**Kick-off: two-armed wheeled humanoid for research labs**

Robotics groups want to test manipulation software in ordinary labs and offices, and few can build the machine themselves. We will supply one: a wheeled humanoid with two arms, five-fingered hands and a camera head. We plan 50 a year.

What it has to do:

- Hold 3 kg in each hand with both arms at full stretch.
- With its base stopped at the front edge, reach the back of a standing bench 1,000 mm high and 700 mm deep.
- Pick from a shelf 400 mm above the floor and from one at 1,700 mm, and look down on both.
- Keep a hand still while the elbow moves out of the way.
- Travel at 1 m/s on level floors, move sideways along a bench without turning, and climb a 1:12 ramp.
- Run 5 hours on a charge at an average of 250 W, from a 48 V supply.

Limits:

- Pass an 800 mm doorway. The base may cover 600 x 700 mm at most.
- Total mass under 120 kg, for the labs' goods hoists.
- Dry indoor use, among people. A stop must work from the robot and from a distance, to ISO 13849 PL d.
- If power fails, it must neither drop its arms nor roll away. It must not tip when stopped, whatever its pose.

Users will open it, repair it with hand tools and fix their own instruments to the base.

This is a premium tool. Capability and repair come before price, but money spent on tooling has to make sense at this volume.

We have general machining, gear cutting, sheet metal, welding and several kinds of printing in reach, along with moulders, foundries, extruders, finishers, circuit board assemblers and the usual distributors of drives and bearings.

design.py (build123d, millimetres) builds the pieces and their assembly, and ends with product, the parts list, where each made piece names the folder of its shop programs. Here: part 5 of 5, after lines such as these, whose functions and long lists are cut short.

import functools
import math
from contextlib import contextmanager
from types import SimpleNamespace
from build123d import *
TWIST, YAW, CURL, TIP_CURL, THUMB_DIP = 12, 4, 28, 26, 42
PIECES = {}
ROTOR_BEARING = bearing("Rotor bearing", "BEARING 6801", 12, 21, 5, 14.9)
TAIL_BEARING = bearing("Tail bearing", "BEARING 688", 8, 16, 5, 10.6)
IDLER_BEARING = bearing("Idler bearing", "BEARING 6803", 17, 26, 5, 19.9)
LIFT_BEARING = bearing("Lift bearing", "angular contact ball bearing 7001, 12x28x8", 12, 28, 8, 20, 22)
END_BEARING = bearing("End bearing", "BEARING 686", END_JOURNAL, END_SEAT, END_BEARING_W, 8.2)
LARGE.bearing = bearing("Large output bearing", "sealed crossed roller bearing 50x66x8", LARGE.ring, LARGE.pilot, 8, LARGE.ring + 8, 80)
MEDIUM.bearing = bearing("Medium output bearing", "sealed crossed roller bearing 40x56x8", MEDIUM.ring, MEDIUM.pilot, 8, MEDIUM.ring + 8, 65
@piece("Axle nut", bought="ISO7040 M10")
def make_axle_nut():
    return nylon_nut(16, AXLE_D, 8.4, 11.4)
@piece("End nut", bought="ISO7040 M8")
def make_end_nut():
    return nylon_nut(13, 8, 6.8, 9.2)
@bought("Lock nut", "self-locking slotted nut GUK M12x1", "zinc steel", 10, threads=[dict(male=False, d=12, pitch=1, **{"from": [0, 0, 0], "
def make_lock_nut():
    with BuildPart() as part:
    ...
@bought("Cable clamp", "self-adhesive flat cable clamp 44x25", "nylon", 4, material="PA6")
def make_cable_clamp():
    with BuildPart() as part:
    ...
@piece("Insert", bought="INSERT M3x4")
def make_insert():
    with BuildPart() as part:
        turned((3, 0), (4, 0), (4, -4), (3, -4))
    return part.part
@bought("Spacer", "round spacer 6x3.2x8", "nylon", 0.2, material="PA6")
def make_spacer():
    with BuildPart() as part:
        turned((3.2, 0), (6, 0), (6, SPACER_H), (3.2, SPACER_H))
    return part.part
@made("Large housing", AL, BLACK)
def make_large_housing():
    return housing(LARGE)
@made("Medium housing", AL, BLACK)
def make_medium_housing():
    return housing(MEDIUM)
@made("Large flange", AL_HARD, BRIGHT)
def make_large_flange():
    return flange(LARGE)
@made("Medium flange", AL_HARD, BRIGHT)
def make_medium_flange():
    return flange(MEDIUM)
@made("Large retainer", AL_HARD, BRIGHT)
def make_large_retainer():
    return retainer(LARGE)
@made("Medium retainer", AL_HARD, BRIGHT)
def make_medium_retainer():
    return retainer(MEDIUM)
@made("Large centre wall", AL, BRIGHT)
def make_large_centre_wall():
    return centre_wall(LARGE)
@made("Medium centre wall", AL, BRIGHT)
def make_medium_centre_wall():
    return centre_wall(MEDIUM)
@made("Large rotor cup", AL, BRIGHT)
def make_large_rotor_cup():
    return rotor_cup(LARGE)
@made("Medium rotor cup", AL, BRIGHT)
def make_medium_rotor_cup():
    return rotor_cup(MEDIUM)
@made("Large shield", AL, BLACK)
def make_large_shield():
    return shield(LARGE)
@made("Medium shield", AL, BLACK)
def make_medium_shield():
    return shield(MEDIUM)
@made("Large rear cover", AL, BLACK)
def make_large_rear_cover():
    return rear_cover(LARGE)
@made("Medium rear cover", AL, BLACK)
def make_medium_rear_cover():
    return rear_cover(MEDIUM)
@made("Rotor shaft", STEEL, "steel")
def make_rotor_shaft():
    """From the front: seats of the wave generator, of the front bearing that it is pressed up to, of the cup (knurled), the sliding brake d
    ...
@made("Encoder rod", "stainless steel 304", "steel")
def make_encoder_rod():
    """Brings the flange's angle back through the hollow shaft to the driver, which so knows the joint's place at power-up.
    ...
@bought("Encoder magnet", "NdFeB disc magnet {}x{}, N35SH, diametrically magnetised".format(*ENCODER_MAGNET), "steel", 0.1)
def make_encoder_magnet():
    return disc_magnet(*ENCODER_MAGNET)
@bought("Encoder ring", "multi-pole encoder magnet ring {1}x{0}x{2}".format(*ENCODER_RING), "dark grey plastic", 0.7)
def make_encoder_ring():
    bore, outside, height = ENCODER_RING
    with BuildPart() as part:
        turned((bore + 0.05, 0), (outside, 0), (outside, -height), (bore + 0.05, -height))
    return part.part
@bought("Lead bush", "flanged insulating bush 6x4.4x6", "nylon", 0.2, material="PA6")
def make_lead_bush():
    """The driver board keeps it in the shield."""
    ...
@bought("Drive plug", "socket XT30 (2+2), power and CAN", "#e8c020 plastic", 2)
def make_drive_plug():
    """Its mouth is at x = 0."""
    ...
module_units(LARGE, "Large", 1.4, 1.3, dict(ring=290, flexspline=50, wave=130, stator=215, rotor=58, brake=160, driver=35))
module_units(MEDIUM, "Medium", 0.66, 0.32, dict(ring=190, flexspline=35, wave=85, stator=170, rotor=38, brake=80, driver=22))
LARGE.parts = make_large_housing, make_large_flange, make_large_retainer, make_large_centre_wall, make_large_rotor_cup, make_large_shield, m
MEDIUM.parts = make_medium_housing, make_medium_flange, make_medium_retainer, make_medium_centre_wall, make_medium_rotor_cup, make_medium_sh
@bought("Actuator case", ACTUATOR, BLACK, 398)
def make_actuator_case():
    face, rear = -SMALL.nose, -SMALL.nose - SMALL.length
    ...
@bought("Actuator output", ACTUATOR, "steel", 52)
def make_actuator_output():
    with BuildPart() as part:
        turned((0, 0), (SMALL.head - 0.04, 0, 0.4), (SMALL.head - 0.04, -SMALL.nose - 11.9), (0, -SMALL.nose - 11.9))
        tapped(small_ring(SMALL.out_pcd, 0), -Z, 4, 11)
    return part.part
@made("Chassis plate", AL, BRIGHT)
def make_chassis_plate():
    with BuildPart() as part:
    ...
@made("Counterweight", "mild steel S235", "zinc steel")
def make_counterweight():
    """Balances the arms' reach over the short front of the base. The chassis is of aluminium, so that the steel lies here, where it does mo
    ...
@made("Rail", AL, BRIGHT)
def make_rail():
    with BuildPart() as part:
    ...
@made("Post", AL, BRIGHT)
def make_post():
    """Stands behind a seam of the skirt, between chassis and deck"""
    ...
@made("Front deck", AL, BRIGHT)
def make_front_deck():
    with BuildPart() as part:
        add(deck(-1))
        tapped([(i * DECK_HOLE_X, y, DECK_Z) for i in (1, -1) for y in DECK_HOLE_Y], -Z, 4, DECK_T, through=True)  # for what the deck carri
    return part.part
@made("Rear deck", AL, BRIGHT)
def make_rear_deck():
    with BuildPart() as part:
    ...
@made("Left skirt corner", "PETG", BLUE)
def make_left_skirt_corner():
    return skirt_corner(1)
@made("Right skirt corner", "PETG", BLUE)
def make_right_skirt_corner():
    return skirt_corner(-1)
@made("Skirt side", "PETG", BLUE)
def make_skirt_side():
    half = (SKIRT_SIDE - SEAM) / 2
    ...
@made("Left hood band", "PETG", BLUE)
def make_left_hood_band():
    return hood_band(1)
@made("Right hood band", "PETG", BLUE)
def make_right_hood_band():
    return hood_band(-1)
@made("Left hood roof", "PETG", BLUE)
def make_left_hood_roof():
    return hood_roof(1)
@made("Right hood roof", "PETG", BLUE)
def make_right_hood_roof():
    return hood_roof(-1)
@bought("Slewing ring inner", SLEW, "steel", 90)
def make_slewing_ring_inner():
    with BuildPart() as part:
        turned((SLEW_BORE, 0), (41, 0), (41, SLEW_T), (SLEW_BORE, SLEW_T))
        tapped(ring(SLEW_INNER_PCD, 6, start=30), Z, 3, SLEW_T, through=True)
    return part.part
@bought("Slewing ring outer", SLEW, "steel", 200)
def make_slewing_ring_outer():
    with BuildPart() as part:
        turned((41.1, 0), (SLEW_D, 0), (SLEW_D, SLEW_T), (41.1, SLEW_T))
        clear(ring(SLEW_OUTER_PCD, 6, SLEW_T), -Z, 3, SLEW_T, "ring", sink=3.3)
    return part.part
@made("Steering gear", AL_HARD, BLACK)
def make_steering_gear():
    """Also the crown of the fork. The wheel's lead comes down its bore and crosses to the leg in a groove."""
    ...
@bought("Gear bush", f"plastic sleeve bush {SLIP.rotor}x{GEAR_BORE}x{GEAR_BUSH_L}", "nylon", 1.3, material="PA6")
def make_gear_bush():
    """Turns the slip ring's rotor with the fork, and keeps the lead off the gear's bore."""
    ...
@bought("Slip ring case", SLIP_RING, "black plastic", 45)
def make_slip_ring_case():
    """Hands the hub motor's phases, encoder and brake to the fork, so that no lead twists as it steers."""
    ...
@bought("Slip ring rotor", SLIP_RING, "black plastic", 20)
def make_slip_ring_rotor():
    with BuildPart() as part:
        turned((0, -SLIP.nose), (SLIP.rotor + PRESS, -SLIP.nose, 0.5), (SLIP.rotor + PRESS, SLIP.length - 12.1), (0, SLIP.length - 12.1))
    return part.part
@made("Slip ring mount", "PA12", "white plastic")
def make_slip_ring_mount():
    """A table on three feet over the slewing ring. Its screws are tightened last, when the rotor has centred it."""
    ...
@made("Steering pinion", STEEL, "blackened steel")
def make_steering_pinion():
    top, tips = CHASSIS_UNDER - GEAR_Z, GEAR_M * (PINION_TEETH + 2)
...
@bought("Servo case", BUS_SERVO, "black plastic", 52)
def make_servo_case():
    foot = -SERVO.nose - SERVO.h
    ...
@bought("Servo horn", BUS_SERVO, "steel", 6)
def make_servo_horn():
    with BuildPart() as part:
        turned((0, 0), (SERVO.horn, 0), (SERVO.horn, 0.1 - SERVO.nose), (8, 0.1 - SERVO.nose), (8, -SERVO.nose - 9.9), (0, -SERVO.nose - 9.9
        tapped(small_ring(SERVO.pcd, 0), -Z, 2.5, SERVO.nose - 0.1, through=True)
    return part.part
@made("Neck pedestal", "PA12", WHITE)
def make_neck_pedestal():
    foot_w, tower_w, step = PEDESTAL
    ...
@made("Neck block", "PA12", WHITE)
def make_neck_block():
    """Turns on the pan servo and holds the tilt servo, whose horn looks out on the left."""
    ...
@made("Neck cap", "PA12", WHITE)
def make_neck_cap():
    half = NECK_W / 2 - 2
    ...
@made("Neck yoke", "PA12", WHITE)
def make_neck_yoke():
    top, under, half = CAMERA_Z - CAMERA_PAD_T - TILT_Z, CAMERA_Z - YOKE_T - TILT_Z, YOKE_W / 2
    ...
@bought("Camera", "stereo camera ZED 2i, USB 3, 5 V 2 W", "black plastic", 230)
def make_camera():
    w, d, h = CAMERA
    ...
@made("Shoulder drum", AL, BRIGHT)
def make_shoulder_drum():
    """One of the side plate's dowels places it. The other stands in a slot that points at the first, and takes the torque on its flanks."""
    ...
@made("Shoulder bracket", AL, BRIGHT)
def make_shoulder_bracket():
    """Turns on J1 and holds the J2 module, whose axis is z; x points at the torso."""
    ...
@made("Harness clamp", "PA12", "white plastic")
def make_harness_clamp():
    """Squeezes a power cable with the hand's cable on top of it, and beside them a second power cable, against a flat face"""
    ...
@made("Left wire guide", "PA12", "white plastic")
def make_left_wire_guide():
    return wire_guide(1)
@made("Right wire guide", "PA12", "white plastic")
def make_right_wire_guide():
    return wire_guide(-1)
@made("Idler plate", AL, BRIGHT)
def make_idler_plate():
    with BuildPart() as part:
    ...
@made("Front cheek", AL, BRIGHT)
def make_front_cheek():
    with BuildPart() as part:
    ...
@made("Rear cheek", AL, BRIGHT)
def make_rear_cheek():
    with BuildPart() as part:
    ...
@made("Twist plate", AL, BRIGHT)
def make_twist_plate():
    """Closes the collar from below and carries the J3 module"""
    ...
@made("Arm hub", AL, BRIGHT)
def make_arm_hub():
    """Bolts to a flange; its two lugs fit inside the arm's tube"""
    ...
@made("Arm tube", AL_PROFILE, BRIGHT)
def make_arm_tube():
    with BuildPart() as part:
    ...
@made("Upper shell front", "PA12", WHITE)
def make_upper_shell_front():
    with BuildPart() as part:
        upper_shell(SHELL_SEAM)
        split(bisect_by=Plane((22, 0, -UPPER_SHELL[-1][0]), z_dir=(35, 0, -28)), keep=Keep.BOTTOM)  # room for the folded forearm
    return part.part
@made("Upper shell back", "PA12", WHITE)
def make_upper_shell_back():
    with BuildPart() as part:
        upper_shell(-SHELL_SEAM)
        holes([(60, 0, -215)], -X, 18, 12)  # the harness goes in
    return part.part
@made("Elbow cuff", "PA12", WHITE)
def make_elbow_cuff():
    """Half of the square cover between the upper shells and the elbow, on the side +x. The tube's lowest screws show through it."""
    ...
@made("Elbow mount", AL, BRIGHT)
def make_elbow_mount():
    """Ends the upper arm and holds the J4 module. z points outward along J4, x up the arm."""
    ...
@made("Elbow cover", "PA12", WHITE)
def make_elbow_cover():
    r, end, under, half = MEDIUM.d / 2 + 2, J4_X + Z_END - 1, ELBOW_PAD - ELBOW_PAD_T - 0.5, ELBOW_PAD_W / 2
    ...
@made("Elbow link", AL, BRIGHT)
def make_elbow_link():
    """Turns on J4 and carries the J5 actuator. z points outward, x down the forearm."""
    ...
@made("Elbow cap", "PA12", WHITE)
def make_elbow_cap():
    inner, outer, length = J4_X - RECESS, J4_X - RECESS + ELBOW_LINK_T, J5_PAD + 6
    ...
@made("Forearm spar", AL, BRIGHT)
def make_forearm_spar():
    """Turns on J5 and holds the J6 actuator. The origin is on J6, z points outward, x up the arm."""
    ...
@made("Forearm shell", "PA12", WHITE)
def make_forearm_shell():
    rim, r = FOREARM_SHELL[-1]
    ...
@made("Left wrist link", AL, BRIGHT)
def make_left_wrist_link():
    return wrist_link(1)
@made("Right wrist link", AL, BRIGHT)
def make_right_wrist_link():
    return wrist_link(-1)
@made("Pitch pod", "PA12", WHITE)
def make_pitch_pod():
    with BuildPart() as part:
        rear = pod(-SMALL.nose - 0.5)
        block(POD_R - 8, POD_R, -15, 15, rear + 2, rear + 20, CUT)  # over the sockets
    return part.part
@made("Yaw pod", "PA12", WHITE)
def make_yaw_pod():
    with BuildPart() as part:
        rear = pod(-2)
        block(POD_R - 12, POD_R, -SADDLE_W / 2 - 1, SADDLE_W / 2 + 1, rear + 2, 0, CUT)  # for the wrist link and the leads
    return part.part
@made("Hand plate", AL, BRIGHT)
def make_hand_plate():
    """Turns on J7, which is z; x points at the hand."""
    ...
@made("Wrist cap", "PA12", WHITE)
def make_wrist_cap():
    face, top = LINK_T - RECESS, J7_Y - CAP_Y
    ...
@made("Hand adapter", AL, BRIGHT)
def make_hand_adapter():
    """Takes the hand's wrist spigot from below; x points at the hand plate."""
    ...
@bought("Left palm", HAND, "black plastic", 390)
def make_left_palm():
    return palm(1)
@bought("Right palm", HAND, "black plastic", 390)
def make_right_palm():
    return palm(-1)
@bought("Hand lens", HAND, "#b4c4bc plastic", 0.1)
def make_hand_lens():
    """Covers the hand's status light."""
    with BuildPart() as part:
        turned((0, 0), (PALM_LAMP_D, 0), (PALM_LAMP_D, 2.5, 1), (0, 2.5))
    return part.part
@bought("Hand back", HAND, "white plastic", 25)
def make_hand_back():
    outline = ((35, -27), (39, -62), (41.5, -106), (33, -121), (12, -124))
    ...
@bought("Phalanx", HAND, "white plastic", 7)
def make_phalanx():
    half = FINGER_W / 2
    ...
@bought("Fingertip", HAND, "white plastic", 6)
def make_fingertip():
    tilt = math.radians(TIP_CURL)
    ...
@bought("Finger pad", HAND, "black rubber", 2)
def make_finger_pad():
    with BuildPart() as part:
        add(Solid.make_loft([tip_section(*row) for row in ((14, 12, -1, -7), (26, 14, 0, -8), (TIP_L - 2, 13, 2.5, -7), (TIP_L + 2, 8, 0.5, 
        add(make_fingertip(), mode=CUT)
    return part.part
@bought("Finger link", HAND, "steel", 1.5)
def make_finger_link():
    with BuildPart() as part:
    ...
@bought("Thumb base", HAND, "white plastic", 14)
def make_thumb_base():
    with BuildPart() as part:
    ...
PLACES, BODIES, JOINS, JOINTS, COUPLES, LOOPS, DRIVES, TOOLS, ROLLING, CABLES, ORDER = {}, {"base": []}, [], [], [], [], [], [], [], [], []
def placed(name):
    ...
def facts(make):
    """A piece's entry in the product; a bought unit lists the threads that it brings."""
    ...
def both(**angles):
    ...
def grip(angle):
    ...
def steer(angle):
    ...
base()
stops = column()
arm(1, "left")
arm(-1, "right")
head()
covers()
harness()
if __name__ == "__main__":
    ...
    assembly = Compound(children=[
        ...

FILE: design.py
        *placed("Left wire guide"),  # Left wire guide
        *placed("Right wire guide"),  # Right wire guide
        *placed("Idler plate"),  # Idler plate
        *placed("Front cheek"),  # Front cheek
        *placed("Rear cheek"),  # Rear cheek
        *placed("Twist plate"),  # Twist plate
        *placed("Arm hub"),  # Arm hub
        *placed("Arm tube"),  # Arm tube
        *placed("Upper shell front"),  # Upper shell front
        *placed("Upper shell back"),  # Upper shell back
        *placed("Elbow cuff"),  # Elbow cuff
        *placed("Elbow mount"),  # Elbow mount
        *placed("Elbow cover"),  # Elbow cover
        *placed("Elbow link"),  # Elbow link
        *placed("Elbow cap"),  # Elbow cap
        *placed("Forearm spar"),  # Forearm spar
        *placed("Forearm shell"),  # Forearm shell
        *placed("Left wrist link"),  # Left wrist link
        *placed("Right wrist link"),  # Right wrist link
        *placed("Pitch pod"),  # Pitch pod
        *placed("Yaw pod"),  # Yaw pod
        *placed("Hand plate"),  # Hand plate
        *placed("Wrist cap"),  # Wrist cap
        *placed("Hand adapter"),  # Hand adapter
        *placed("Left palm"),  # Left palm
        *placed("Right palm"),  # Right palm
        *placed("Hand lens"),  # Hand lens
        *placed("Hand back"),  # Hand back
        *placed("Phalanx"),  # Phalanx
        *placed("Fingertip"),  # Fingertip
        *placed("Finger pad"),  # Finger pad
        *placed("Finger link"),  # Finger link
        *placed("Thumb base"),  # Thumb base
        *placed("Dowel 4x16"),  # Dowel 4x16
        *placed("Cap screw M3x16"),  # Cap screw M3x16
        *placed("Flat screw M5x20"),  # Flat screw M5x20
        *placed("Cap screw M3x25"),  # Cap screw M3x25
        *placed("Button screw M3x8"),  # Button screw M3x8
        *placed("Cap screw M3x6"),  # Cap screw M3x6
        *placed("Flat screw M3x16"),  # Flat screw M3x16
        *placed("Cap screw M4x16"),  # Cap screw M4x16
        *placed("Flat screw M5x16"),  # Flat screw M5x16
        *placed("Cap screw M8x20"),  # Cap screw M8x20
        *placed("Button screw M5x10"),  # Button screw M5x10
        *placed("Cap screw M4x8"),  # Cap screw M4x8
        *placed("Cap screw M4x12"),  # Cap screw M4x12
        *placed("Cap screw M5x16"),  # Cap screw M5x16
        *placed("Cap screw M3x10"),  # Cap screw M3x10
        *placed("Cap screw M5x20"),  # Cap screw M5x20
        *placed("Button screw M6x12"),  # Button screw M6x12
        *placed("Button screw M4x12"),  # Button screw M4x12
        *placed("Grommet 24x3"),  # Grommet 24x3
        *placed("Flat screw M8x30"),  # Flat screw M8x30
        *placed("Button screw M3x6"),  # Button screw M3x6
        *placed("Cap screw M6x30"),  # Cap screw M6x30
        *placed("Dowel 6x20"),  # Dowel 6x20
        *placed("Button screw M3x16"),  # Button screw M3x16
        *placed("Dowel 4x24"),  # Dowel 4x24
        *placed("Shim ring 60"),  # Shim ring 60
        *placed("Shim ring 50"),  # Shim ring 50
        *placed("Dowel 5x16"),  # Dowel 5x16
        *placed("Shaft seal 14x20x3"),  # Shaft seal 14x20x3
        *placed("O-ring 67x1"),  # O-ring 67x1
        *placed("Shaft seal 4x7x2"),  # Shaft seal 4x7x2
        *placed("Cap screw M4x30"),  # Cap screw M4x30
        *placed("Cap screw M3x8"),  # Cap screw M3x8
        *placed("Cap screw M3x20"),  # Cap screw M3x20
        *placed("Flat screw M4x12"),  # Flat screw M4x12
        *placed("Cap screw M5x12"),  # Cap screw M5x12
        *placed("Cap screw M4x35"),  # Cap screw M4x35
        *placed("Dowel 3x24"),  # Dowel 3x24
        *placed("Shim ring 40"),  # Shim ring 40
        *placed("O-ring 54x1"),  # O-ring 54x1
        *placed("Cap screw M3x30"),  # Cap screw M3x30
        *placed("Button screw M4x10"),  # Button screw M4x10
        *placed("Cap screw M3x12"),  # Cap screw M3x12
        *placed("Flat screw M3x12"),  # Flat screw M3x12
        *placed("Flat screw M3x10"),  # Flat screw M3x10
        *placed("Flat screw M4x16"),  # Flat screw M4x16
        *placed("Button screw M4x16"),  # Button screw M4x16
        *placed("Flat screw M3x8"),  # Flat screw M3x8
        *placed("Cap screw M2.5x10"),  # Cap screw M2.5x10
        *placed("Grommet 16x6"),  # Grommet 16x6
        *placed("Cap screw M2.5x8"),  # Cap screw M2.5x8
        *placed("Button screw M3x12"),  # Button screw M3x12
        *placed("Flat screw M4x10"),  # Flat screw M4x10
        *placed("Grommet 64x5"),  # Grommet 64x5
        *placed("Grommet 14x3"),  # Grommet 14x3
        *placed("Cap screw M4x70"),  # Cap screw M4x70
    ])

    product = {
        "name": "Two-armed wheeled humanoid robot",
        "yearly": 50,

        "pieces": {name: facts(PIECES[name]) for name in PLACES},
        "bodies": BODIES,
        "joins": JOINS,
        "joints": JOINTS,
        "stops": stops,
        "loops": LOOPS,
        "couples": COUPLES,
        "drives": DRIVES,
        "tools": TOOLS,
        # The torso's plates are bolted up square, reamed through for their dowels and marked as a set; the side plates' holes are then opened to slide.
        "tolerances": {"together": [["Top plate", "Side plate"]]},
        "rolls": {"along": [0, -1, 0], "wheels": ROLLING},
        # Rails. Battery 48 V: main fuse 40 A, isolator, power board, on 6 mm2. The charge socket joins behind the main fuse, with a fuse of 15 A on 1.5 mm2.
        #   48 V for motion, behind the main contactor. A second contactor feeds arms and lift, and a third the wheels, so two lie in series with every drive.
        #     Precharge, 2 A slow, 0.5 mm2: power board, precharge relay and 10 ohm, across the main contactor. After a reset the safety controller closes the second and third
        #       contactors and the relay; the drivers' 9 mF charge in 0.4 s. If both rails then read over 85%, it closes the main contactor, on about 45 A, and opens the relay.
        #       If they don't, it opens all four. The relay is open at every other time.
        #     Arms 30 A, 4 mm2: cable chain, hub board. There each arm has three plugs:
        #       15 A and CAN, 1.5 mm2, chained J1-J2; 10 A and CAN, 1 mm2, chained J3-J4-J5-J6-J7; 24 V and RS485, 0.5 mm2, straight to the hand.
        #       Each module and actuator has a socket in and a socket out; its driver reads its two encoders and feeds its brake.
        #     Lift 15 A, 1.5 mm2: lift driver with brake output, chopper, 24 V converter; motor cable with brake and encoder pairs.
        #       24 V, limited to 5 A: cable chain, hub board, hands, and the neck servos behind a fuse of 2 A.
        #     Each side 15 A, 1.5 mm2: wheel driver and two steering actuators; two hub motor cables with brake and encoder pairs, each through its slip ring; two home switches.
        #   48 V for control, 5 A, on while the isolator is: the 12 V converter, and behind a fuse of 1 A the stop circuit.
        #     12 V 10 A, 1 mm2: computer with its fan.
        #     Stop circuit: two channels run from the safety controller through the button on the rear housing, the radio stop and the button on the chest.
        #       The controller feeds the four coils and the tilt sensor. It reads the mirror contacts, both rails' voltage, the wheels' encoder lines, and on the CAN buses both encoders of each joint.
        #       On a stop, or outside the limits, it orders a halt and watches it. It cuts arms and lift after 0.3 s, and wheels and main at standstill or after 1.5 s;
        #       a rail whose drives don't slow within 50 ms it cuts at once, and their brakes close. A contact that stays shut opens the main contactor and bars the reset.
        #   Computer: one CAN bus an arm and one for base and lift, one RS485 bus to the hands and the neck servos, USB 3 with 5 V to the camera.
        #     Each CAN bus has a terminator of 120 ohm switched in at both ends: in the computer, and in J7 or the last steering actuator.
        "cables": CABLES,
        "order": ORDER,
        "show": [
            {"move": {"roll": 300, **both(J1=-20, J2=12, J3=-TWIST, J4=80), **grip(2 - CURL)}, "seconds": 1.5},
            {"move": {"lift": -220, "tilt": 45, **both(J1=25, J2=18, J4=60, J5=80, J6=-15, J7=-YAW, thumb_swing=40)}, "seconds": 1.8},
            {"move": {**both(J2=3, J3=-20, J6=10, thumb_swing=0), **grip(15)}, "seconds": 0.9},
            {"move": {"lift": 40, "tilt": 10, **both(J1=40, J4=75, J7=-25)}, "seconds": 2.3},
            {"move": {"pan": 50, **steer(90)}, "seconds": 1},
        ],
        "spec": {"grams": 107000, "volts": 48, "watts": 250, "run_hours": 5},
    }
